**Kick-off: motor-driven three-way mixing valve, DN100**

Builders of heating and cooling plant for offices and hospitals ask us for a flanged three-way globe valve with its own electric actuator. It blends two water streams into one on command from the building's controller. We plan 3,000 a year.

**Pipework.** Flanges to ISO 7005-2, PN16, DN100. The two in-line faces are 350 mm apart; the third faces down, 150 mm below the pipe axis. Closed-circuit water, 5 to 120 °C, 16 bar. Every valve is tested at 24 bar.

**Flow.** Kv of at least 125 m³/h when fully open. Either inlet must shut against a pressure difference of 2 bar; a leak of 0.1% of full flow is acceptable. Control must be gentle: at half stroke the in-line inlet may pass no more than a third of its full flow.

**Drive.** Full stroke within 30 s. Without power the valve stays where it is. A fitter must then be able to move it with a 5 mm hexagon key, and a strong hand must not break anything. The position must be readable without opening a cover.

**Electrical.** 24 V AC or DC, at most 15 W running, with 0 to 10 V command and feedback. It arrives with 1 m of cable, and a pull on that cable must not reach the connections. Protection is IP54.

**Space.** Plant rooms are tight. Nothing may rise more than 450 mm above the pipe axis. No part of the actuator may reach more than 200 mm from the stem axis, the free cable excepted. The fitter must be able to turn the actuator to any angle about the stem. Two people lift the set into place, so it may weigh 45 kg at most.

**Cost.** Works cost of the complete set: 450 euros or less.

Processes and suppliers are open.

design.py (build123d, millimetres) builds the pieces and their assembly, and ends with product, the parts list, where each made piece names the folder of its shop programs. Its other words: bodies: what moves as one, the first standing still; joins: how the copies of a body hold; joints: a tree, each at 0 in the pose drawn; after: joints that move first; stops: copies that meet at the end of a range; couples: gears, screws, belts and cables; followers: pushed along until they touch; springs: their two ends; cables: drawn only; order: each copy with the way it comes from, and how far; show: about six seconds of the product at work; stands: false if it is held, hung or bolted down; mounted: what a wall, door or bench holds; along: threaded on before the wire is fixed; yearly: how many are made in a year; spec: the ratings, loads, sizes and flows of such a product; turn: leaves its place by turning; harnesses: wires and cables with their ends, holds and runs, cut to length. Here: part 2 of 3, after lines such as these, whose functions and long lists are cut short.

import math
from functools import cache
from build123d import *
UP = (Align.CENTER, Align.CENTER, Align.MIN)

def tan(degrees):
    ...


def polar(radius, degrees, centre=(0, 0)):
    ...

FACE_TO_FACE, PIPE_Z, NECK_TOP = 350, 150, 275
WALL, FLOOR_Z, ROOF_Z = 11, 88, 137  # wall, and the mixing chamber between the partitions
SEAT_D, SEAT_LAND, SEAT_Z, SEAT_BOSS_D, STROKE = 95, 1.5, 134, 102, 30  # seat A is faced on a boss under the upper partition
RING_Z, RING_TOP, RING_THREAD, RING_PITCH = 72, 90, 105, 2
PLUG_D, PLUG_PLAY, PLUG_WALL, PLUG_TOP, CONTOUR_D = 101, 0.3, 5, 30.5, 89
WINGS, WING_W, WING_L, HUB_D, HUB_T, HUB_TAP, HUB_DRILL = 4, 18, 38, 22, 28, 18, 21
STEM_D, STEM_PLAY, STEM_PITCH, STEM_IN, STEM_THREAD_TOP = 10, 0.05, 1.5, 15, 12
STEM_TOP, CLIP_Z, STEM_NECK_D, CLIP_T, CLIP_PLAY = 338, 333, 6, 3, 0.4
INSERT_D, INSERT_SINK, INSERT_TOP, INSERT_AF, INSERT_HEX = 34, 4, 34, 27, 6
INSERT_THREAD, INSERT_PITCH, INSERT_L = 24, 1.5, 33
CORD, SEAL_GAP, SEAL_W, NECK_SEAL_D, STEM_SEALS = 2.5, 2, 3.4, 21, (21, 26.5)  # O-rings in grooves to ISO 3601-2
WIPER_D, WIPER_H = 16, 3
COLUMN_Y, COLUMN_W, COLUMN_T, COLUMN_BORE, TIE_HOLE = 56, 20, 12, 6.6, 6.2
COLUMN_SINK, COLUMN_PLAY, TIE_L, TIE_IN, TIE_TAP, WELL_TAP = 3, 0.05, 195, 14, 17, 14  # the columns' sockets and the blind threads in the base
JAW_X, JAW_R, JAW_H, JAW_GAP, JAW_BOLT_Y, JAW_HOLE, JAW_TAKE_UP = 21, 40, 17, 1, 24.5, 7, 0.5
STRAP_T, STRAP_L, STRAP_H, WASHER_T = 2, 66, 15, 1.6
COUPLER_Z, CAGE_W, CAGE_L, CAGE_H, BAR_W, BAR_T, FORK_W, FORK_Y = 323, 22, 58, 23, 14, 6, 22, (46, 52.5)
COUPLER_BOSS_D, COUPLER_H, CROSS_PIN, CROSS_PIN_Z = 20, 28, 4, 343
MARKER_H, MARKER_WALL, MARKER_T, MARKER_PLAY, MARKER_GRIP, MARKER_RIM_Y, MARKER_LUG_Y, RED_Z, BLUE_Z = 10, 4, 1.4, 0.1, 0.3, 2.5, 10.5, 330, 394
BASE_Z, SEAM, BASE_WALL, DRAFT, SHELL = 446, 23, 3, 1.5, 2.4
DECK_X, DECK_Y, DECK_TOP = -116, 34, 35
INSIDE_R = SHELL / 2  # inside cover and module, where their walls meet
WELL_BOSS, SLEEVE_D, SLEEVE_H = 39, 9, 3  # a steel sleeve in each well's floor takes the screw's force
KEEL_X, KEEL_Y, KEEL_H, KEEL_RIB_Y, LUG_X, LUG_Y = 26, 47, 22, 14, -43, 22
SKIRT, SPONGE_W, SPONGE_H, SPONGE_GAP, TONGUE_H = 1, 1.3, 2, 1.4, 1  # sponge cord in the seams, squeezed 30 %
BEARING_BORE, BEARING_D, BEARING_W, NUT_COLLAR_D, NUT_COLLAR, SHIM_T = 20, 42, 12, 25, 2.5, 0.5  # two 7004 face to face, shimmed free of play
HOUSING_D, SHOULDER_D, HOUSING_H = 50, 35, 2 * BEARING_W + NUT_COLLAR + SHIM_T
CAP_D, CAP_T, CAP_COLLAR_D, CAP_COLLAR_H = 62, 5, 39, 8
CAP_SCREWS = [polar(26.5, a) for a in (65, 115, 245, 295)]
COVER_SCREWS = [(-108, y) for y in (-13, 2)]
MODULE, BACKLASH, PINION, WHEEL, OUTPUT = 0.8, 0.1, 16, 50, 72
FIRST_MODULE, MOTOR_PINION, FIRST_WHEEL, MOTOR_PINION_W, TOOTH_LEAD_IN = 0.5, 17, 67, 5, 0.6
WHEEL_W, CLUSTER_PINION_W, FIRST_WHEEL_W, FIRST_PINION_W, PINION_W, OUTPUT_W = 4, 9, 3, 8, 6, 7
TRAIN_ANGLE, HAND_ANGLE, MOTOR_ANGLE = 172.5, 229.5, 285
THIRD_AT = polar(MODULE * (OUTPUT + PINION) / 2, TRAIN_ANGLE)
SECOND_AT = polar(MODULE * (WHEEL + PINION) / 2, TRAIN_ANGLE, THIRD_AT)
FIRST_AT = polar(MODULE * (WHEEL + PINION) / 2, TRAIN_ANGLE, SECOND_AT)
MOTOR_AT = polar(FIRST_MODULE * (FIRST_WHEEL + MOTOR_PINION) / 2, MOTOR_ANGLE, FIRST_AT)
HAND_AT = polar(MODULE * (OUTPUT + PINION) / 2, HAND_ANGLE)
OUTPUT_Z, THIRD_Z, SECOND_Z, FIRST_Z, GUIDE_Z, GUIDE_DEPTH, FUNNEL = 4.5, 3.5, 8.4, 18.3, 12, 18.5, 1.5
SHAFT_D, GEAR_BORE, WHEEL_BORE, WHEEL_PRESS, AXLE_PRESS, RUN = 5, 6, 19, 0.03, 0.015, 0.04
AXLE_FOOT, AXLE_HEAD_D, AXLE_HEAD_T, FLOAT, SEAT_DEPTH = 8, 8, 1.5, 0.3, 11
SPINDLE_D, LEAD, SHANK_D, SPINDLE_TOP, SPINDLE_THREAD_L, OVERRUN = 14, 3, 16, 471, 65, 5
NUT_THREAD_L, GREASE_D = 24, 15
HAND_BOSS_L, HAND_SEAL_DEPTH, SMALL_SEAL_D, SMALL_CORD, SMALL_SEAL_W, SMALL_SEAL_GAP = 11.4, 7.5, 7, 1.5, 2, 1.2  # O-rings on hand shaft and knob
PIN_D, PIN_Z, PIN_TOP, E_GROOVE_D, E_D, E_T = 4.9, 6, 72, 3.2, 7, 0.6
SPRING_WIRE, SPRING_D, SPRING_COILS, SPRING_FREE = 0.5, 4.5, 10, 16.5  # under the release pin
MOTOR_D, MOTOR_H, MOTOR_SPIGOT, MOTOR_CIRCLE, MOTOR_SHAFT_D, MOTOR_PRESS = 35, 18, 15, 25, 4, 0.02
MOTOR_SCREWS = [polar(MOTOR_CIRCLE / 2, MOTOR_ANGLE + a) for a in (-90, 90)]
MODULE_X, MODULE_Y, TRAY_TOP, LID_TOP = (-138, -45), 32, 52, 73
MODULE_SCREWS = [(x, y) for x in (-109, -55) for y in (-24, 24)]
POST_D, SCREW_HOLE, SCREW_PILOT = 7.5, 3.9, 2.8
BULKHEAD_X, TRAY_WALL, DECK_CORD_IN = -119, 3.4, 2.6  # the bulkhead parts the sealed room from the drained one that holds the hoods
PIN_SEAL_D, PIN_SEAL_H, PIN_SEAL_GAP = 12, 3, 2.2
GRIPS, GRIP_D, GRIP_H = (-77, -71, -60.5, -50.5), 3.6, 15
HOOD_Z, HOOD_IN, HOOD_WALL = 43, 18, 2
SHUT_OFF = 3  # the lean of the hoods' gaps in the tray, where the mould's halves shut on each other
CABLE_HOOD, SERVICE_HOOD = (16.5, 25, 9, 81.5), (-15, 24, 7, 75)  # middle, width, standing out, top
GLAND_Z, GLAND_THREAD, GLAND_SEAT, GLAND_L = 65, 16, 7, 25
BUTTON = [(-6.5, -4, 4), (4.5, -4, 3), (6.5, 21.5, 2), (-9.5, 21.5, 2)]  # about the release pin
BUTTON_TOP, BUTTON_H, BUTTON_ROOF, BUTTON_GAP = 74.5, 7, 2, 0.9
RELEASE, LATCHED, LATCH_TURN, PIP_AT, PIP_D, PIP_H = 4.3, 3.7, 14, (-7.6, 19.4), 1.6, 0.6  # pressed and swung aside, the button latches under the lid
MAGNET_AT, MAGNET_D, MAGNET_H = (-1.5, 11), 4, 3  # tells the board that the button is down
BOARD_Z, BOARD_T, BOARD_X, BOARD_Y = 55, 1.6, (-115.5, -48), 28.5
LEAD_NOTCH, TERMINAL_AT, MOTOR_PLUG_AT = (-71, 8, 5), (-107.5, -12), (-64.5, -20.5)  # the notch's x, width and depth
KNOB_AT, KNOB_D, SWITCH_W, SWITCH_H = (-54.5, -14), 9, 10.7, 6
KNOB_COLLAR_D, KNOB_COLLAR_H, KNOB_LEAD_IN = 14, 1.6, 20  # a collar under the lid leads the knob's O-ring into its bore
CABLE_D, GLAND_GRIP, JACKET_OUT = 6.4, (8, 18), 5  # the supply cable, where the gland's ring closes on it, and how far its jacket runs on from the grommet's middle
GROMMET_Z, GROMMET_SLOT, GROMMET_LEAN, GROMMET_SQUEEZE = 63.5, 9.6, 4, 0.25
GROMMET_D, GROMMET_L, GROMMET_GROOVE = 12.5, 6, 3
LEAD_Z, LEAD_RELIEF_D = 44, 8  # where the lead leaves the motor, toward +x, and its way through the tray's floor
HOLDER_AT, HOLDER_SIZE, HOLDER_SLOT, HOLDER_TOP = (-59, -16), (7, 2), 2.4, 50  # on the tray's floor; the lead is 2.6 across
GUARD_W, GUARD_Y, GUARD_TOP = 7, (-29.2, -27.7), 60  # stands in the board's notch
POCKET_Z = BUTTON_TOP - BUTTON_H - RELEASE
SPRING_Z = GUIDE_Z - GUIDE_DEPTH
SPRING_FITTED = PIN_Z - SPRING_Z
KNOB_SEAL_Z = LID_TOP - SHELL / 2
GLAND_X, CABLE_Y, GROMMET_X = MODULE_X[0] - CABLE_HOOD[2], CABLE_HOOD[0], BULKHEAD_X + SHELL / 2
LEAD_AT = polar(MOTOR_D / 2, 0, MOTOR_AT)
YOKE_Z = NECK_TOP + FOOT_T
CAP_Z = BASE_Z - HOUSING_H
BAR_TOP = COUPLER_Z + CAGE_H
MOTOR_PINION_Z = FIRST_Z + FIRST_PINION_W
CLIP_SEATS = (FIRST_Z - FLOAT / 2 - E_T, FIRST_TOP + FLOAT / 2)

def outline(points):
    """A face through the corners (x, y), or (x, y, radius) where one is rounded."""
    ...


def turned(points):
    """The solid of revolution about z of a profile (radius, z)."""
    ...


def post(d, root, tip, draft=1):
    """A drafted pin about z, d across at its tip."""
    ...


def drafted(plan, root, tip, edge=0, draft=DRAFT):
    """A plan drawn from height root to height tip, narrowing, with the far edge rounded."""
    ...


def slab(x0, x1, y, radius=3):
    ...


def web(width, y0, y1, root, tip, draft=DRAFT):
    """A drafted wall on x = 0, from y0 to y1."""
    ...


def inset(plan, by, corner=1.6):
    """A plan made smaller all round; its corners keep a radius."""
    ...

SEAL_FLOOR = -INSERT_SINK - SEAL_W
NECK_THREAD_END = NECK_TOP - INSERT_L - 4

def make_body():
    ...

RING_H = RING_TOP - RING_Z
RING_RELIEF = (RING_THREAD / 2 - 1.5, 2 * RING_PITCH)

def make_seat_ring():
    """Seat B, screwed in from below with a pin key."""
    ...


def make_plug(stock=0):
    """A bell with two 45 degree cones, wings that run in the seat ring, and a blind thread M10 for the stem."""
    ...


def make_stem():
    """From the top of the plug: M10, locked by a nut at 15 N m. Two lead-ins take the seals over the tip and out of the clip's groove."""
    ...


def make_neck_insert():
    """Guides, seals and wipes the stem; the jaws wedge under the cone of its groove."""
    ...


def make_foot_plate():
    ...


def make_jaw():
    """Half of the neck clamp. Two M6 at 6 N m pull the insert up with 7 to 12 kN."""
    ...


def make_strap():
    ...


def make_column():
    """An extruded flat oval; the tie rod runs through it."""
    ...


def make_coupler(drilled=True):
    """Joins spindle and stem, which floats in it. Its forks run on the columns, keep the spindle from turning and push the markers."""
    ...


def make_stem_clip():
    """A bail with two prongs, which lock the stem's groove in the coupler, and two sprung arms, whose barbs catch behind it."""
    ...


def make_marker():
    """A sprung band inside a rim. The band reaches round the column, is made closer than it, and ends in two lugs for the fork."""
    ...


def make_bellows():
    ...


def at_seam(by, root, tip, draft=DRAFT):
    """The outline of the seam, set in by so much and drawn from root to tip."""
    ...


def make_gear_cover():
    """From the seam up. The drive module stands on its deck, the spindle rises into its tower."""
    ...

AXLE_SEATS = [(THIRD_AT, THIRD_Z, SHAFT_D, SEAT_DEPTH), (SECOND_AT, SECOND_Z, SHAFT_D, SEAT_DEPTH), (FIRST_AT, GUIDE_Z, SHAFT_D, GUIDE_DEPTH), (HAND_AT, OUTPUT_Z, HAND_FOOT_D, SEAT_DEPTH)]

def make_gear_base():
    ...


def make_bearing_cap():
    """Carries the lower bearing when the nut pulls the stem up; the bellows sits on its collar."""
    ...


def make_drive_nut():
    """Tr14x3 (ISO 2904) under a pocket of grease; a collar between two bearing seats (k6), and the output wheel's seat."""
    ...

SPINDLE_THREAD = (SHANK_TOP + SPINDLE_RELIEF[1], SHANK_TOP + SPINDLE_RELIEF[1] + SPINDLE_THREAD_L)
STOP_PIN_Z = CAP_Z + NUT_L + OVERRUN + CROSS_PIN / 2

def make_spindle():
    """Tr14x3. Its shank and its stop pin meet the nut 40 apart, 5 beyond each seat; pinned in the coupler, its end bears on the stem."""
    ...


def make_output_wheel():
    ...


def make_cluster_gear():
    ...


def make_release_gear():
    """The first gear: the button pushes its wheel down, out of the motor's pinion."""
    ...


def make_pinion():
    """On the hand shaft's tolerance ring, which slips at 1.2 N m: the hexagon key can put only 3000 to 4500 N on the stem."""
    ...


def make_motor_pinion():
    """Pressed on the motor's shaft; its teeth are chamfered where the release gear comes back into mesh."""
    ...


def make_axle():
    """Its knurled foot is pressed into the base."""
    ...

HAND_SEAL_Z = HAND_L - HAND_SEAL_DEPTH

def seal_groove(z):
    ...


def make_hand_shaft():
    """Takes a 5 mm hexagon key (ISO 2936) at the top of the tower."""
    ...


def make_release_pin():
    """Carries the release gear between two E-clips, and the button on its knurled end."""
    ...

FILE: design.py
def make_spring():
    return turned([(SPRING_D / 2 - r, z) for r, z in ((0, 0), (0, SPRING_FITTED), (SPRING_WIRE, SPRING_FITTED), (SPRING_WIRE, 0))])


SEALED_X, PORCH_X, ON_DECK_X = (BULKHEAD_X, MODULE_X[1]), (MODULE_X[0], BULKHEAD_X + SHELL), (DECK_X, MODULE_X[1])


def module_plan(by=0, ends=MODULE_X):
    return inset(slab(*ends, MODULE_Y, 3.5), by)


def band(ends, by, width, height):
    """A closed strip that stands on z = 0, set in by so much from the module's outline between these ends."""
    with BuildPart() as strip:
        with BuildSketch():
            add(module_plan(by, ends))
            add(module_plan(by + width, ends), mode=Mode.SUBTRACT)
        extrude(amount=height)
    return strip.part


def lid_notch(hood):
    """The gap that a hood takes in the lid's end wall and top."""
    y, width, *_ = hood
    plan = slab(MODULE_X[0] - 5, MODULE_X[0] + HOOD_IN + 0.3, width / 2 + 0.3, 0.5)
    return drafted(plan, 0, LID_TOP - TRAY_TOP, draft=0.6).moved(Pos(0, y))


def tray_notch(hood):
    """The gap that a hood takes in the tray's end wall; it narrows down to the sill."""
    y, width, *_ = hood
    plan = slab(MODULE_X[0] - 5, MODULE_X[0] + 8, width / 2 + 0.55, 1)
    return drafted(plan, 0, HOOD_Z - TRAY_TOP, draft=SHUT_OFF).moved(Pos(0, y))


def tray_rooms():
    return [drafted(module_plan(wall, ends), 0, DECK_TOP - TRAY_TOP + wall, INSIDE_R, draft=1) for wall, ends in ((TRAY_WALL, SEALED_X), (SHELL, PORCH_X))]


def lead_holder(floor):
    """A rib with a flared slot that grips the motor's lead."""
    (width, thick), top, seat, r = HOLDER_SIZE, HOLDER_TOP - TRAY_TOP, LEAD_Z - TRAY_TOP, HOLDER_SLOT / 2
    with BuildPart() as holder:
        add(drafted(slab(-width / 2, width / 2, thick / 2, 0.5), floor + 1, top, draft=0.6))
        with BuildSketch(Plane.XZ):
            side = [(r - 0.1, seat - r, 0.9), (r + 0.1, top - 1.5), (r + 0.9, top)]
            add(outline(side + [(-x, *rest) for x, *rest in reversed(side)]))
        extrude(amount=thick, both=True, mode=Mode.SUBTRACT)
    return holder.part


def make_module_tray():
    """From its rim down; the motor stands through its floor, the board lies on its posts."""
    floor = DECK_TOP - TRAY_TOP
    with BuildPart() as tray:
        add(drafted(module_plan(), 0, floor, edge=1.2))
        add(tray_rooms(), mode=Mode.SUBTRACT)
        for hood in (CABLE_HOOD, SERVICE_HOOD):
            add(tray_notch(hood), mode=Mode.SUBTRACT)
        for x, y in MODULE_SCREWS:
            add(web(6, y, math.copysign(MODULE_Y - 2, y), floor + 1, -3, 0.6).moved(Pos(x, 0)))
        add(band(SEALED_X, SKIRT, SPONGE_W + 0.2, SPONGE_GAP + TONGUE_H).moved(Pos(0, 0, -SPONGE_GAP - TONGUE_H)), mode=Mode.SUBTRACT)
        add(band(ON_DECK_X, DECK_CORD_IN, SPONGE_W + 0.2, SPONGE_GAP).moved(Pos(0, 0, floor)), mode=Mode.SUBTRACT)
        with Locations((BULKHEAD_X - 8, 0)):  # the drain
            Hole(1.5)
        with Locations(*MODULE_SCREWS):
            add(post(POST_D, floor + 2, BOARD_Z - TRAY_TOP, 0.6))
            add(post(SCREW_HOLE, BOARD_Z - TRAY_TOP, floor, 0.5), mode=Mode.SUBTRACT)
        with Locations(MOTOR_AT):
            Hole(MOTOR_D / 2 + 0.3)
        with Locations(LEAD_AT):  # passes over the motor's lead, which is folded up meanwhile
            Hole(LEAD_RELIEF_D / 2)
        with Locations(HOLDER_AT):
            add(lead_holder(floor))
        with Locations((LEAD_NOTCH[0], sum(GUARD_Y) / 2)):  # keeps the lead out of the seam as the lid goes on
            guard = slab(-GUARD_W / 2, GUARD_W / 2, (GUARD_Y[1] - GUARD_Y[0]) / 2, 0.5)
            add(drafted(guard, floor + 2, GUARD_TOP - TRAY_TOP, draft=0.55))
        with Locations(FIRST_AT):
            Hole(PIN_D / 2 + 1.5)
    return tray.part


def button_plan(grown=0):
    return inset(outline(BUTTON), -grown)


def button_pocket():
    return drafted(button_plan(BUTTON_GAP), LID_TOP - TRAY_TOP, POCKET_Z - TRAY_TOP, draft=1).moved(Pos(*FIRST_AT))


def swung(x, y, *_):
    """Where a point of the button lies when it is latched."""
    return Vector(*FIRST_AT) + Vector(x, y).rotate(Axis.Z, LATCH_TURN)


def latch_room():
    """The room under the lid's ledge into which the pressed button swings, and the groove in which its pip rests; both run out at the side."""
    ledge, floor, pip = BUTTON_TOP - LATCHED - TRAY_TOP + 0.25, POCKET_Z - TRAY_TOP - 0.3, swung(*PIP_AT)
    near, far = (swung(*BUTTON[0]) * (1 - share) + swung(*BUTTON[3]) * share for share in (0.15, 1.2))
    side = Plane.XZ.offset(-far.Y)
    with BuildPart() as room:
        with BuildSketch(side):
            add(outline([(far.X - 1, floor), (near.X + 1, floor), (near.X + 1, ledge), (far.X - 1, ledge)]))
        extrude(amount=far.Y - near.Y, taper=0.6)
        with BuildSketch():
            add(outline([(near.X, near.Y), (near.X + 1, far.Y), (far.X, far.Y)]))
        extrude(amount=2 * ledge, both=True, mode=Mode.INTERSECT)
        with BuildSketch(side):
            with Locations((pip.X, ledge)):
                Rectangle(PIP_D + 0.7, 2 * PIP_H + 0.4)
        extrude(amount=far.Y - pip.Y + PIP_D, taper=0.6)
    return room.part


def lid_tongue():
    return band(SEALED_X, SKIRT + 0.2, SPONGE_W - 0.2, TONGUE_H).moved(Pos(0, 0, -TONGUE_H))


def lid_rooms():
    return [drafted(module_plan(SHELL, ends), 0, LID_TOP - TRAY_TOP - SHELL, INSIDE_R) for ends in (SEALED_X, PORCH_X)]


def grommet_blade(length, drop, grown=0):
    """Along the cable on x: round over it, and widening downward."""
    r = GROMMET_SLOT / 2 + grown
    y, z = polar(r, GROMMET_LEAN)
    foot = y + (z + drop) * tan(GROMMET_LEAN)
    with BuildPart() as blade:
        with BuildSketch(Plane.YZ):
            with BuildLine():
                Polyline((y, z), (foot, -drop), (-foot, -drop), (-y, z))
                ThreePointArc((-y, z), (0, r), (y, z))
            make_face()
        extrude(amount=length / 2, both=True)
    return blade.part


GROMMET_DROP = GROMMET_Z - TRAY_TOP


def grommet_slot():
    """Open at the rim, so that the lid goes on over the wired cable."""
    return Pos(GROMMET_X, CABLE_Y, GROMMET_DROP) * grommet_blade(GROMMET_L, GROMMET_DROP + TONGUE_H)


def make_grommet():
    """Grips the cable's jacket and is wedged in the lid's slot; its foot carries the lid's tongue on over the sponge cord."""
    with BuildPart() as grommet:
        add(grommet_blade(GROMMET_L, GROMMET_DROP + TONGUE_H, GROMMET_SQUEEZE))
        with BuildPart(mode=Mode.INTERSECT):
            Box(GROMMET_GROOVE, 2 * GROMMET_D, 2 * GROMMET_DROP)
            add(lid_tongue().moved(Pos(-GROMMET_X, -CABLE_Y, -GROMMET_DROP)))
        with BuildSketch(*[Plane.YZ.offset(x) for x in (-GROMMET_L / 2, GROMMET_GROOVE / 2)]):
            Circle(GROMMET_D / 2)
        extrude(amount=(GROMMET_L - GROMMET_GROOVE) / 2)
        with Locations(Plane.YZ):
            Hole(CABLE_D / 2 - GROMMET_SQUEEZE)
    return grommet.part


def make_module_lid():
    """From its rim up, with grips on its sides, a pocket and a ledge for the release button, and a slot for the grommet."""
    top, end = LID_TOP - TRAY_TOP, MODULE_X[0] + HOOD_IN
    bore, mouth = SMALL_SEAL_D / 2 + SMALL_SEAL_GAP, top - SHELL - KNOB_COLLAR_H
    with BuildPart() as lid:
        add(drafted(module_plan(), 0, top, edge=1.5))
        add(lid_tongue())
        add([*lid_rooms(), grommet_slot()], mode=Mode.SUBTRACT)
        with BuildPart():
            with Locations(*[Location(FIRST_AT, turn) for turn in (0, LATCH_TURN)]):
                add(drafted(button_plan(BUTTON_GAP + 1.9), top - 1, POCKET_Z - TRAY_TOP - 2, draft=1))
            add(drafted(module_plan(1), 0, top), mode=Mode.INTERSECT)
        fillet(lid.edges(Select.NEW), INSIDE_R)
        add([button_pocket(), latch_room()], mode=Mode.SUBTRACT)
        with Locations((0, CABLE_HOOD[0])):  # closes the back of the cable hood
            add(drafted(slab(end + 0.1, end + 2.1, CABLE_HOOD[1] / 2 - 1.2, 0.6), top, CABLE_HOOD[3] - TRAY_TOP - 1.2, draft=1))
        for hood in (CABLE_HOOD, SERVICE_HOOD):
            add(lid_notch(hood), mode=Mode.SUBTRACT)
        with Locations(*[(x, y) for x in GRIPS for y in (-MODULE_Y - 0.8, MODULE_Y + 0.8)]):
            add(post(GRIP_D, top, top - GRIP_H, DRAFT), mode=Mode.SUBTRACT)
        with Locations(*MODULE_SCREWS):
            add(post(POST_D - 0.5, top - 1, BOARD_Z + BOARD_T - TRAY_TOP, 0.6))
            add(post(SCREW_PILOT, BOARD_Z + BOARD_T - TRAY_TOP, top - 5, 0.5), mode=Mode.SUBTRACT)
        with Locations(FIRST_AT):
            add(post(PIN_SEAL_D - 1.5, POCKET_Z - TRAY_TOP - 1, BOARD_Z + BOARD_T + PIN_SEAL_GAP - TRAY_TOP))
            Hole(PIN_D / 2 + 0.7)
        with Locations(KNOB_AT):
            add(post(KNOB_COLLAR_D, top - 1, mouth))
            add(turned([(0, mouth), (bore + KNOB_COLLAR_H * tan(KNOB_LEAD_IN), mouth), (bore, top - SHELL, 2), (bore, top), (0, top)]), mode=Mode.SUBTRACT)
    return lid.part


def hood_room(hood):
    _, width, out, top = hood
    return drafted(slab(HOOD_WALL - 0.3, top - HOOD_Z - HOOD_WALL + 0.3, width / 2 - HOOD_WALL + 0.3, HOOD_WALL / 2 + 0.3), HOOD_IN, HOOD_WALL - out, HOOD_WALL / 2, draft=0.6)


HOOD_RIB = (SHELL + 0.7, SHELL + 2.6)


def make_hood(hood):
    """A cup along z, from the module's end face inward, x upward; its rib is caught behind the end wall, under the lid."""
    y, width, out, top = hood
    plan, side = slab(0, top - HOOD_Z, width / 2, 1.2), math.copysign(1, y)
    (front, back), crest = HOOD_RIB, LID_TOP - SHELL - HOOD_Z - 0.1
    with BuildPart() as cup:
        add(drafted(plan, back, -out, edge=0.8, draft=0.6))
        add(drafted(plan, back, HOOD_IN, draft=0.6))
        with BuildSketch(Plane.XZ.offset(-side * 2.2)):  # the rib's chamfer clears the lid's rounded corner
            add(outline([(-3, front), (crest - 1, front), (crest, front + 1), (crest, back), (-3, back)]))
        extrude(amount=(width - 0.5) / 2, both=True)
        add(hood_room(hood), mode=Mode.SUBTRACT)
        if hood is CABLE_HOOD:
            with Locations((GLAND_Z - HOOD_Z, 0)):
                add(post(GLAND_THREAD + 7, 1 - out, GLAND_SEAT - out))
                Hole(GLAND_THREAD / 2)  # M16x1.5
    return cup.part


def make_cable_hood():
    return make_hood(CABLE_HOOD)


def make_service_hood():
    return make_hood(SERVICE_HOOD)


def button_room():
    return drafted(button_plan(-1.5), 0, BUTTON_H - BUTTON_ROOF, draft=1)


def make_button():
    with BuildPart() as button:
        add(drafted(button_plan(), 0, BUTTON_H, edge=0.6, draft=1))
        add(drafted(slab(-4.5, 5.2, 2.3, 1), BUTTON_H, BUTTON_H + 0.8, draft=10).moved(Pos(0, 18.4)))
        with Locations(PIP_AT):
            add(post(PIP_D - 0.2, BUTTON_H - 0.2, BUTTON_H + PIP_H, 8))
        add(button_room(), mode=Mode.SUBTRACT)
        add(post(PIN_D + 2.6, BUTTON_H - 1, 0))
        with Locations(MAGNET_AT):
            add(post(MAGNET_D + 2.6, BUTTON_H - 1, 0))
            Cylinder(MAGNET_D / 2 + 0.05, MAGNET_H, align=UP, mode=Mode.SUBTRACT)
            add(post(MAGNET_D - 1.5, 0, BUTTON_H - BUTTON_ROOF), mode=Mode.SUBTRACT)
        Cylinder((PIN_D - 0.04) / 2, PIN_TOP - BUTTON_TOP + BUTTON_H, align=UP, mode=Mode.SUBTRACT)
    return button.part


def make_board():
    with BuildPart() as board:
        with BuildSketch():
            add(slab(*BOARD_X, BOARD_Y, 1))
            with Locations((LEAD_NOTCH[0], -BOARD_Y)):
                RectangleRounded(LEAD_NOTCH[1], 2 * LEAD_NOTCH[2], 1, mode=Mode.SUBTRACT)
            with Locations(*MODULE_SCREWS):
                Circle(SCREW_HOLE / 2, mode=Mode.SUBTRACT)
            with Locations(FIRST_AT):
                Circle(PIN_D / 2 + 1, mode=Mode.SUBTRACT)
        extrude(amount=BOARD_T)
    return board.part


# Bought parts
def make_motor():
    with BuildPart() as motor:
        Cylinder(MOTOR_D / 2, MOTOR_H, align=UP)
        Cylinder(MOTOR_SPIGOT / 2, 2)
        Cylinder(MOTOR_SHAFT_D / 2 + 0.05, 2 * MOTOR_H - 4, mode=Mode.SUBTRACT)
        with Locations(*MOTOR_SCREWS):
            Cylinder(1.5, 5, align=UP, mode=Mode.SUBTRACT)
    return motor.part


def make_motor_shaft():
    return post(MOTOR_SHAFT_D, MOTOR_PINION_Z - DECK_TOP, MOTOR_H - 2.1, 0)


def make_switch():
    with BuildPart() as switch:
        Box(SWITCH_W, SWITCH_W, SWITCH_H, align=UP)
        with Locations((0, 0, SWITCH_H)):
            Hole(2.05, 4)
    return switch.part


def make_switch_knob():
    top = LID_TOP - BOARD_Z - BOARD_T + 0.3
    with BuildPart() as knob:
        add(turned([(0, SWITCH_H - 4), (2, SWITCH_H - 4), (2, SWITCH_H), (KNOB_D / 2, SWITCH_H), (KNOB_D / 2, top), (0, top)]))
        with Locations((0, 0, top)):
            Box(6, 1, 2, mode=Mode.SUBTRACT)
        add(seal_groove(KNOB_SEAL_Z - BOARD_Z - BOARD_T), mode=Mode.SUBTRACT)
    return knob.part


def make_screw(d, length, head_d, head_h, key=0):
    with BuildPart() as screw:
        add(turned([(0, -length), (0.4 * d, -length), (d / 2, 0.1 * d - length), (d / 2, 0), (head_d / 2, 0), (head_d / 2, head_h, head_h / (8 if head_h >= d else 2)), (0, head_h)]))
        if key:
            with BuildSketch(Plane.XY.offset(head_h)):
                RegularPolygon(key / 2, 6, major_radius=False)
            extrude(amount=-0.55 * head_h, mode=Mode.SUBTRACT)
    return screw.part


def make_nut(d, flats, height, collar=0):
    with BuildPart() as nut:
        with BuildSketch():
            RegularPolygon(flats / 2, 6, major_radius=False)
        extrude(amount=height)
        Cylinder(flats / 2 - 0.4, height + collar, align=UP)
        Hole(d / 2)
    return nut.part


def make_ring(bore, outside, height):
    return turned([(bore / 2, 0), (outside / 2, 0), (outside / 2, height), (bore / 2, height)])


def make_o_ring(bore, cord=CORD):
    with BuildPart() as ring:
        Torus((bore + cord) / 2, cord / 2)
    return ring.part


def make_cover_gasket():
    with BuildPart() as gasket:
        add(at_seam(SKIRT + 0.1, 0, SPONGE_H, 0))
        add(at_seam(SKIRT + 0.1 + SPONGE_W, 0, SPONGE_H, 0), mode=Mode.SUBTRACT)
    return gasket.part


def make_e_clip():
    with BuildPart() as clip:
        add(make_ring(E_GROOVE_D, E_D, E_T))
        with Locations((E_D / 2, 0)):
            Box(E_D, 2.7, 2, mode=Mode.SUBTRACT)
    return clip.part


def make_gland():
    """Tightened: its sealing ring is closed on the cable."""
    with BuildPart() as gland:
        add(turned([(3.5, -8), (8, -8), (8, 0), (7.6, 0), (7.6, 5.5), (10.6, 5.5), (10.6, 20), (7.6, GLAND_L), (3.5, GLAND_L)]))
        add(make_nut(7, 19, 3.5))
        with Locations((0, 0, GLAND_GRIP[0])):
            add(make_ring(CABLE_D, GLAND_THREAD - 2, GLAND_GRIP[1] - GLAND_GRIP[0]))
    return gland.part


def meshed(angle, count, toward, other):
    """The angle at which a gear of other teeth meshes with one of count teeth, seen from that one in the direction toward."""
    return toward + 180 + 180 / other - (angle - toward) * count / other


THIRD_TURN = meshed(0, OUTPUT, TRAIN_ANGLE, PINION)
SECOND_TURN = meshed(THIRD_TURN, WHEEL, TRAIN_ANGLE, PINION)
FIRST_TURN = meshed(SECOND_TURN, WHEEL, TRAIN_ANGLE, PINION)
MOTOR_TURN = meshed(FIRST_TURN, FIRST_WHEEL, MOTOR_ANGLE, MOTOR_PINION)
HAND_TURN = meshed(0, OUTPUT, HAND_ANGLE, PINION)


def gearbox(at=(0, 0), z=0, turn=0, flip=0):
    """A place in the actuator, measured from the underside of the base."""
    return Location((*at, BASE_Z + z), (flip, 0, turn))


def hood_place(hood):
    return Plane((MODULE_X[0], hood[0], BASE_Z + HOOD_Z), (0, 0, 1), (1, 0, 0)).location


if __name__ == "__main__":
    jaw, column, marker, cluster, axle = make_jaw(), make_column(), make_marker(), make_cluster_gear(), make_axle()
    stem_seal, e_clip, nut, washer = make_o_ring(STEM_D), make_e_clip(), make_nut(6, 10, 5.2, 1.8), make_ring(6.4, 12, WASHER_T)
    spring_pin, sleeve = make_ring(CROSS_PIN - 1.6, CROSS_PIN, CAGE_W), make_ring(6.4, SLEEVE_D, SLEEVE_H)
    inner_ring, outer_ring = make_ring(BEARING_BORE, 27, BEARING_W), make_ring(27.6, BEARING_D, BEARING_W)
    clamp_screw, well_screw, tie_rod = make_screw(6, 55, 10, 6, 5), make_screw(6, 16, 10, 6, 5), post(6, 0, -TIE_L, 0)
    cap_screw, motor_screw, shell_screw = make_screw(4, 16, 7.6, 2.2, 2.5), make_screw(3, 6, 5.6, 2.4), make_screw(3.5, 32, 7, 2.6)
    slip_ring, small_seal = make_ring(SHAFT_D - 0.04, GEAR_BORE + 0.04, PINION_W), make_o_ring(SMALL_SEAL_D, SMALL_CORD)
    sides, bearings, jaw_axis = (-1, 1), (-HOUSING_H, -BEARING_W - SHIM_T), YOKE_Z + JAW_H / 2
    assembly = Compound(children=[
        Location() * make_body(),  # Body-1
        Pos(0, 0, RING_Z) * make_seat_ring(),  # Seat ring-1
        Pos(0, 0, RING_TOP) * make_plug(),  # Plug-1
        Pos(0, 0, RING_TOP + PLUG_TOP) * make_stem(),  # Stem-1
        Pos(0, 0, RING_TOP + PLUG_TOP) * make_nut(STEM_D, 16, 8.4),  # Plug nut-1
        Pos(0, 0, NECK_TOP) * make_neck_insert(),  # Neck insert-1
        Pos(0, 0, NECK_TOP + SEAL_FLOOR + SEAL_W / 2) * make_o_ring(NECK_SEAL_D),  # Neck seal-1
        *[Pos(0, 0, NECK_TOP + z) * stem_seal for z in STEM_SEALS],  # Stem seal
        Pos(0, 0, NECK_TOP + INSERT_TOP - WIPER_H) * make_ring(STEM_D - 0.3, WIPER_D, WIPER_H),  # Wiper-1
        Pos(0, 0, NECK_TOP) * make_foot_plate(),  # Foot plate-1
        *[Location((0, 0, YOKE_Z), (0, 0, a)) * jaw for a in (180, 0)],  # Jaw
        Location((-JAW_X, 0, jaw_axis), (0, -90, 0)) * make_strap(),  # Strap-1
        *[Location((-JAW_X - STRAP_T, s * JAW_BOLT_Y, jaw_axis), (0, -90, 0)) * washer for s in sides],  # Clamp washer
        *[Location((-JAW_X - STRAP_T - WASHER_T, s * JAW_BOLT_Y, jaw_axis), (0, -90, 0)) * clamp_screw for s in sides],  # Clamp screw
        *[Location((JAW_X, s * JAW_BOLT_Y, jaw_axis), (0, 90, 30)) * nut for s in sides],  # Clamp nut
        *[Pos(0, s * COLUMN_Y, YOKE_Z) * column for s in sides],  # Column
        *[gearbox((0, s * COLUMN_Y), TIE_IN) * tie_rod for s in sides],  # Tie rod
        *[Location((0, s * COLUMN_Y, NECK_TOP), (180, 0, 0)) * nut for s in sides],  # Tie nut
        Pos(0, -COLUMN_Y, RED_Z) * marker,  # Red marker-1
        Pos(0, -COLUMN_Y, BLUE_Z) * marker,  # Blue marker-1
        Pos(0, 0, COUPLER_Z) * make_coupler(),  # Coupler-1
        Pos(0, 0, CLIP_Z - CLIP_T / 2) * make_stem_clip(),  # Stem clip-1
        *[Location((-CAGE_W / 2, 0, z), (0, 90, 0)) * spring_pin for z in (CROSS_PIN_Z, STOP_PIN_Z)],  # Cross pin
        Pos(0, 0, BAR_TOP) * make_bellows(),  # Bellows-1
        Pos(0, 0, STEM_TOP) * make_spindle(),  # Spindle-1
        gearbox() * make_gear_base(),  # Gear base-1
        Pos(0, 0, CAP_Z) * make_bearing_cap(),  # Bearing cap-1
        *[gearbox(at, -HOUSING_H - CAP_T, flip=180) * cap_screw for at in CAP_SCREWS],  # Cap screw
        *[gearbox(z=z) * inner_ring for z in bearings],  # Bearing inner ring
        *[gearbox(z=z) * outer_ring for z in bearings],  # Bearing outer ring
        gearbox(z=-SHIM_T) * make_ring(30, BEARING_D - 0.1, SHIM_T),  # Shim-1
        Pos(0, 0, CAP_Z) * make_drive_nut(),  # Drive nut-1
        gearbox(z=OUTPUT_Z) * make_output_wheel(),  # Output wheel-1
        gearbox(THIRD_AT, THIRD_Z + FLOAT / 2, THIRD_TURN) * cluster,  # Cluster gear-1
        gearbox(SECOND_AT, SECOND_Z + FLOAT / 2, SECOND_TURN) * cluster,  # Cluster gear-2
        *[gearbox(at, z) * axle for at, z, *_ in AXLE_SEATS[:2]],  # Axle
        gearbox(FIRST_AT, FIRST_Z, FIRST_TURN) * make_release_gear(),  # Release gear-1
        gearbox(FIRST_AT, PIN_Z) * make_release_pin(),  # Release pin-1
        *[gearbox(FIRST_AT, z) * e_clip for z in CLIP_SEATS],  # E-clip
        gearbox(FIRST_AT, SPRING_Z) * make_spring(),  # Spring-1
        gearbox(FIRST_AT, BUTTON_TOP - BUTTON_H) * make_button(),  # Button-1
        gearbox(FIRST_AT, BUTTON_TOP - BUTTON_H) * Pos(*MAGNET_AT) * post(MAGNET_D, 0, MAGNET_H, 0),  # Magnet-1
        gearbox(HAND_AT, OUTPUT_Z) * make_hand_shaft(),  # Hand shaft-1
        gearbox(HAND_AT, OUTPUT_Z, HAND_TURN) * make_pinion(),  # Pinion-1
        gearbox(HAND_AT, OUTPUT_Z) * slip_ring,  # Tolerance ring-1
        gearbox(MOTOR_AT, MOTOR_PINION_Z, MOTOR_TURN) * make_motor_pinion(),  # Motor pinion-1
        gearbox(MOTOR_AT, DECK_TOP) * make_motor(),  # Motor-1
        gearbox(MOTOR_AT, DECK_TOP) * make_motor_shaft(),  # Motor shaft-1
        *[gearbox(MOTOR_AT, DECK_TOP - SHELL) * Location(at, (180, 0, 0)) * motor_screw for at in MOTOR_SCREWS],  # Motor screw
        gearbox(z=SEAM) * make_gear_cover(),  # Gear cover-1
        gearbox(z=SEAM) * make_cover_gasket(),  # Cover gasket-1
        gearbox(z=DECK_TOP) * band(ON_DECK_X, DECK_CORD_IN + 0.1, SPONGE_W, SPONGE_H),  # Deck gasket-1
        gearbox(z=TRAY_TOP - TONGUE_H - SPONGE_GAP) * band(SEALED_X, SKIRT + 0.1, SPONGE_W, SPONGE_H),  # Module gasket-1
        *[gearbox(at, z) * small_seal for at, z in ((HAND_AT, OUTPUT_Z + HAND_SEAL_Z), (KNOB_AT, KNOB_SEAL_Z))],  # Shaft seal
        gearbox(FIRST_AT, BOARD_Z + BOARD_T) * make_ring(PIN_D - 0.4, PIN_SEAL_D, PIN_SEAL_H),  # Pin seal-1
        gearbox((GROMMET_X, CABLE_Y), GROMMET_Z) * make_grommet(),  # Grommet-1
        *[gearbox((0, s * COLUMN_Y), WELL_BOSS) * sleeve for s in sides],  # Well sleeve
        *[gearbox((0, s * COLUMN_Y), WELL_BOSS + SLEEVE_H) * washer for s in sides],  # Well washer
        *[gearbox((0, s * COLUMN_Y), WELL_BOSS + SLEEVE_H + WASHER_T) * well_screw for s in sides],  # Well screw
        *[gearbox(at, flip=180) * shell_screw for at in COVER_SCREWS],  # Cover screw
        *[gearbox(at, DECK_TOP - SHELL, flip=180) * shell_screw for at in MODULE_SCREWS],  # Module screw
        gearbox(z=TRAY_TOP) * make_module_tray(),  # Module tray-1
        gearbox(z=TRAY_TOP) * make_module_lid(),  # Module lid-1
        hood_place(CABLE_HOOD) * make_cable_hood(),  # Cable hood-1
        hood_place(SERVICE_HOOD) * make_service_hood(),  # Service hood-1
        Location((GLAND_X, CABLE_Y, BASE_Z + GLAND_Z), (0, -90, 0)) * make_gland(),  # Cable gland-1
        gearbox(z=BOARD_Z) * make_board(),  # Board-1
        gearbox(KNOB_AT, BOARD_Z + BOARD_T) * make_switch(),  # Direction switch-1
        gearbox(KNOB_AT, BOARD_Z + BOARD_T) * make_switch_knob(),  # Direction knob-1
    ])

ORANGE, BLACK = "#ff6a1e plastic", "black plastic"
MOTOR = "flat brushless DC motor 24 V 10 W 4000 rpm, 25 N mm running and 42 N mm for a short time, with built-in speed control for 18 to 42 V and pulse output, on five AWG26 leads with a JST PH plug"
SWITCH = "rotary switch 10.7 x 10.7 with pins and four pegs, 2 positions, with slotted knob grooved for a panel seal"
BEARING = {"bought": "angular contact ball bearing 7004 AC, 20 x 42 x 12, sealed", "finish": "steel", "material": "bearing steel 100Cr6", "grams": 34}
NUT_TURNS = OUTPUT / PINION * (WHEEL / PINION) ** 2 * FIRST_WHEEL / MOTOR_PINION
MOTOR_STROKE = STROKE / LEAD * 360 * NUT_TURNS


def made(folder, material, finish, **more):
    return {"folder": folder, "material": material, "finish": finish, **more}


def sponge(name):
    return {"bought": f"closed-cell EPDM sponge {name}", "finish": "black rubber", "material": "foam", "grams": 0.5}


def thread(male, d, pitch, z0, z1, at=(0, 0)):
    return {"male": male, "d": d, "pitch": pitch, "from": [*at, z0], "to": [*at, z1]}


def hinge(name, at, z, on="frame", **more):
    return {"name": name, "type": "hinge", "on": on, "moves": name, "at": [*at, BASE_Z + z], "axis": [0, 0, 1], **more}


def slide(name, at, z, travel, **more):
    return {"name": name, "type": "slide", "on": "frame", "moves": name, "at": [*at, z], "axis": [0, 0, 1], "range": travel, **more}


def put(way, travel, *copies, **more):
    return {"put": list(copies), "from": way, "travel": travel, **more}


def spot(x, y, z):
    return [x, y, BASE_Z + z]


def copies(name, count):
    return [f"{name}-{k + 1}" for k in range(count)]

ABOVE, BELOW, LEFT, RIGHT, FRONT, BACK = [0, 0, 1], [0, 0, -1], [-1, 0, 0], [1, 0, 0], [0, -1, 0], [0, 1, 0]

# Net, colour and amps, in the order of the board's pins. The supply's cores also have the number that the installer goes by; 18 VA at 19.2 V are 0.94 A.
SUPPLY_CORES = [("GND", "black", 0.94, "1"), ("24V", "red", 0.94, "2"), ("Y", "white", 0.0001, "3"), ("U", "orange", 0.0005, "5")]
MOTOR_WIRES = [("VM", "red", 0.5), ("RETURN", "black", 0.5), ("PWM", "blue", 0.001), ("TURN", "white", 0.001), ("PULSE", "yellow", 0.001)]

product = {
    "name": "Flanged three-way globe valve DN100 with electric actuator",
    "yearly": 3000,
    "pieces": {
        "Body": made("body", "cast iron", "#1e1a8e paint", inside="cast iron", threads=[
            thread(False, RING_THREAD, RING_PITCH, RING_Z, FLOOR_Z), thread(False, INSERT_THREAD, INSERT_PITCH, NECK_THREAD_END, NECK_TOP + SEAL_FLOOR)]),
        "Seat ring": made("seat_ring", "stainless steel 304", "stainless steel", threads=[thread(True, RING_THREAD, RING_PITCH, RING_RELIEF[1], RING_H)]),
        "Plug": made("plug", "stainless steel 304", "stainless steel", threads=[thread(False, STEM_D, STEM_PITCH, PLUG_TOP - HUB_TAP, PLUG_TOP)]),
        "Stem": made("stem", "stainless steel 1.4057 QT800", "stainless steel", threads=[thread(True, STEM_D, STEM_PITCH, -STEM_IN, STEM_THREAD_TOP)]),
        "Neck insert": made("neck_insert", "brass CW617N", "nickel", threads=[thread(True, INSERT_THREAD, INSERT_PITCH, -INSERT_L, SEAL_FLOOR)]),
        "Foot plate": made("foot_plate", "stainless steel 304", "stainless steel"),
        "Jaw": made("jaw", "alloy steel 42CrMo4", "zinc steel"),
        "Strap": made("strap", "stainless steel 304", "stainless steel"),
        "Column": made("column", "aluminium 6063-T6", "anodised aluminium"),
        "Red marker": made("marker", "acetal (POM)", "#d0201c plastic", flexible=True),
        "Blue marker": made("marker", "acetal (POM)", "#1a1ad8 plastic", flexible=True),
        "Coupler": made("coupler", "stainless steel 304", "stainless steel"),
        "Stem clip": made("stem_clip", "stainless spring steel 301", "stainless steel"),
        "Bellows": made("bellows", "rubber EPDM", "black rubber"),
        "Spindle": made("spindle", "stainless steel 303", "stainless steel", threads=[thread(True, SPINDLE_D, LEAD, *SPINDLE_THREAD)]),
        "Gear base": made("gear_base", "aluminium A380", "aluminium"),
        "Bearing cap": made("bearing_cap", "aluminium 6061-T6", "aluminium"),
        "Drive nut": made("drive_nut", "phosphor bronze", "bronze", threads=[thread(False, SPINDLE_D, LEAD, 0, NUT_THREAD_L)]),
        "Output wheel": made("output_wheel", "alloy steel 42CrMo4", "steel"),
        "Cluster gear": made("cluster_gear", "sintered steel", "steel"),
        "Pinion": made("pinion", "sintered steel", "steel"),
        "Motor pinion": made("motor_pinion", "free-cutting steel 11SMnPb30", "steel"),
        "Release gear": made("release_gear", "acetal (POM)", "white plastic"),
        "Axle": made("axle", "stainless steel 303", "stainless steel"),
        "Release pin": made("release_pin", "stainless steel 303", "stainless steel"),
        "Spring": made("spring", "stainless steel 304", "stainless steel"),
        "Button": made("button", "PC-ABS", BLACK),
        "Hand shaft": made("hand_shaft", "stainless steel 303", "blackened steel"),
        "Gear cover": made("gear_cover", "PC-ABS", ORANGE),
        "Module tray": made("module_tray", "PC-ABS", "#8c8c8c plastic"),
        "Module lid": made("module_lid", "PC-ABS", ORANGE),
        "Cable hood": made("cable_hood", "PA6-GF30", BLACK),
        "Service hood": made("service_hood", "PA6-GF30", BLACK),
        "Grommet": made("grommet", "rubber EPDM", "black rubber"),
        "Board": made("board", "FR4", "green"),
        "Plug nut": {"bought": "ISO4032 M10", "finish": "stainless steel"},
        "Neck seal": {"bought": "ORING 21x2.5", "material": "rubber EPDM"},
        "Stem seal": {"bought": "ORING 10x2.5", "material": "rubber EPDM"},
        "Wiper": {"bought": "rod wiper 10 x 16 x 3, steel-cased", "finish": "black rubber", "material": "rubber EPDM", "grams": 1},
        "Shaft seal": {"bought": "ORING 7x1.5", "material": "rubber NBR"},
        "Cover gasket": sponge("self-adhesive cord 1.3 x 2, cut to 570"),
        "Deck gasket": sponge("self-adhesive cord 1.3 x 2, cut to 240"),
        "Module gasket": sponge("cord 1.3 x 2, cut to 260"),
        "Pin seal": sponge("washer 4.5 x 12 x 3"),
        "Tolerance ring": {"bought": "tolerance ring 5 x 6 x 6, slipping at 1.2 N m", "finish": "stainless steel", "material": "stainless spring steel 301", "grams": 0.2},
        "Clamp screw": {"bought": "ISO4762 M6x55", "finish": "stainless steel"},
        "Clamp washer": {"bought": "ISO7089 M6", "finish": "stainless steel"},
        "Clamp nut": {"bought": "ISO7040 M6", "finish": "stainless steel"},
        "Tie rod": {"bought": f"ROD M6x{TIE_L}", "finish": "stainless steel"},
        "Tie nut": {"bought": "ISO7040 M6", "finish": "stainless steel"},
        "Well sleeve": {"bought": "knurled compression limiter 6.4 x 9 x 3", "finish": "stainless steel", "material": "stainless steel 303", "grams": 0.8},
        "Well washer": {"bought": "bonded sealing washer M6, 12 x 1.6", "finish": "stainless steel", "material": "stainless steel 304", "grams": 1},
        "Well screw": {"bought": "ISO4762 M6x16", "finish": "stainless steel"},
        "Cap screw": {"bought": "ISO7380 M4x16", "finish": "stainless steel"},
        "Motor screw": {"bought": "ISO7045 M3x6"},
        "Cover screw": {"bought": "TAPPING 3.5x32"},
        "Module screw": {"bought": "TAPPING 3.5x32"},
        "Cross pin": {"bought": "slotted spring pin ISO 8752 4 x 22", "finish": "stainless steel", "material": "stainless spring steel 301", "grams": 2},
        "E-clip": {"bought": "DIN6799 3.2"},
        "Bearing inner ring": BEARING,
        "Bearing outer ring": BEARING,
        "Shim": {"bought": "shim ring DIN 988 30 x 42 x 0.5", "finish": "steel", "material": "spring steel", "grams": 2.6},
        "Magnet": {"bought": "MAGNET 4x3"},
        "Cable gland": {"bought": "GLAND M16", "finish": BLACK},
        "Motor": {"bought": MOTOR, "finish": "zinc steel", "material": "steel", "grams": 70, "threads": [thread(False, 3, 0.5, 0, 5, at) for at in MOTOR_SCREWS]},
        "Motor shaft": {"bought": MOTOR, "finish": "steel", "material": "steel", "grams": 2.4},
        "Direction switch": {"bought": SWITCH, "finish": BLACK, "material": "PBT-GF30", "grams": 1},
        "Direction knob": {"bought": SWITCH, "finish": BLACK, "material": "PBT-GF30", "grams": 1},
    },
    "bodies": {
        "frame": ["Body-1"],
        "stem": ["Stem-1", "Plug-1", "Plug nut-1", "Coupler-1", "Stem clip-1", *copies("Cross pin", 2), "Spindle-1"],
        "nut": ["Drive nut-1", "Output wheel-1", *copies("Bearing inner ring", 2)],
        "third gear": ["Cluster gear-1"], "second gear": ["Cluster gear-2"], "first gear": ["Release gear-1"],
        "motor": ["Motor shaft-1", "Motor pinion-1"], "hand": ["Hand shaft-1", "Tolerance ring-1", "Pinion-1", "Shaft seal-1"],
        "button": ["Release pin-1", "Button-1", "Magnet-1", *copies("E-clip", 2)],
        "direction": ["Direction knob-1", "Shaft seal-2"], "red": ["Red marker-1"], "blue": ["Blue marker-1"],
    },
    "joins": [
        *[[f"Axle-{k}", "Gear base-1", "press"] for k in (1, 2)],
        *[[f"Bearing inner ring-{k}", "Drive nut-1", "press"] for k in (1, 2)],
        *[["Tolerance ring-1", other, "press"] for other in ("Hand shaft-1", "Pinion-1")],
        *[[sleeve, "Gear cover-1", "press"] for sleeve in copies("Well sleeve", 2)],
        ["Output wheel-1", "Drive nut-1", "press"], ["Motor pinion-1", "Motor shaft-1", "press"], ["Button-1", "Release pin-1", "press"],
        ["Cross pin-1", "Coupler-1", "press"], ["Cross pin-2", "Spindle-1", "press"], ["Wiper-1", "Neck insert-1", "press"],
        ["Magnet-1", "Button-1", "glue"], ["Cover gasket-1", "Gear cover-1", "glue"], ["Deck gasket-1", "Module tray-1", "glue"],
        ["Direction switch-1", "Board-1", "solder"],
        *[[rod, "Gear base-1", "glue"] for rod in copies("Tie rod", 2)],  # set to depth with thread locker
        ["Seat ring-1", "Body-1", "glue"],  # screwed in with anaerobic thread sealant, which locks it
        ["Stem clip-1", "Coupler-1", "snap"],
        # rubber rings that are stretched or folded into their grooves
        *[[seal, "Neck insert-1", "snap"] for seal in copies("Stem seal", 2)],
        ["Shaft seal-1", "Hand shaft-1", "snap"], ["Shaft seal-2", "Direction knob-1", "snap"],
    ],
    "joints": [
        hinge("motor", MOTOR_AT, DECK_TOP, range=[-MOTOR_STROKE, 0]),  # the seats end the stroke before the spindle's own stops do
        slide("button", FIRST_AT, BASE_Z + FIRST_Z, {"slide": [-RELEASE, 0], "turn": [0, LATCH_TURN]}, type="turn-slide", after={"button.slide": -RELEASE}),
        hinge("first gear", FIRST_AT, FIRST_Z + 6, type="turn-slide", range={"slide": [-RELEASE, 0]}),
        hinge("second gear", SECOND_AT, SECOND_Z + 6), hinge("third gear", THIRD_AT, THIRD_Z + 6),
        hinge("nut", (0, 0), -BEARING_W), hinge("hand", HAND_AT, OUTPUT_Z),
        slide("stem", (0, 0), NECK_TOP, [0, STROKE]),
        hinge("direction", KNOB_AT, BOARD_Z + SWITCH_H, range=[0, 90], holds_by=["Direction switch-1", "Direction knob-1"]),
        # the markers are slid against the coupler's fork, which then pushes them to the ends of the stroke
        slide("red", (0, -COLUMN_Y), RED_Z, [YOKE_Z - RED_Z, 0], holds_by=["Red marker-1", "Column-1"]),
        slide("blue", (0, -COLUMN_Y), BLUE_Z, [BAR_TOP - BLUE_Z, BASE_Z - KEEL_H - BLUE_Z - MARKER_H], holds_by=["Blue marker-1", "Column-1"]),
    ],
    "couples": [
        # this mesh is parted while the button is down, and the hand shaft then drives the train
        {"follows": "first gear.turn", "drive": "motor", "ratio": -MOTOR_PINION / FIRST_WHEEL, "between": ["Release gear-1", "Motor pinion-1"]},
        {"follows": "second gear", "drive": "first gear.turn", "ratio": -PINION / WHEEL, "between": ["Cluster gear-2", "Release gear-1"]},
        {"follows": "third gear", "drive": "second gear", "ratio": -PINION / WHEEL, "between": ["Cluster gear-1", "Cluster gear-2"]},
        {"follows": "nut", "drive": "third gear", "ratio": -PINION / OUTPUT, "between": ["Output wheel-1", "Cluster gear-1"]},
        {"follows": "hand", "drive": "nut", "ratio": -OUTPUT / PINION, "between": ["Pinion-1", "Output wheel-1"]},
        {"follows": "stem", "drive": "nut", "ratio": -LEAD / 360, "between": ["Spindle-1", "Drive nut-1"]},
    ],
    "followers": [{"joint": "first gear.slide", "between": ["Release gear-1", "E-clip-1"], "toward": -1}],  # the gear goes down with the release pin, on which it turns
    "stops": [
        {"joint": "stem", "at": 0, "between": ["Plug-1", "Seat ring-1"]},
        {"joint": "stem", "at": STROKE, "between": ["Plug-1", "Body-1"]},
        {"joint": "button.slide", "at": 0, "between": ["E-clip-2", "Gear cover-1"]},
        {"joint": "button.slide", "at": -RELEASE, "between": ["Button-1", "Module lid-1"]},
    ],
    "springs": [
        {"copy": "Spring-1", "from": ["frame", [*FIRST_AT, BASE_Z + SPRING_Z]], "to": ["button", [*FIRST_AT, BASE_Z + PIN_Z]]},
        # the bellows is no spring: it only folds between coupler and cap, which its undersize ends grip
        {"copy": "Bellows-1", "from": ["stem", [0, 0, BAR_TOP]], "to": ["frame", [0, 0, CAP_Z - CAP_T]]},
    ],
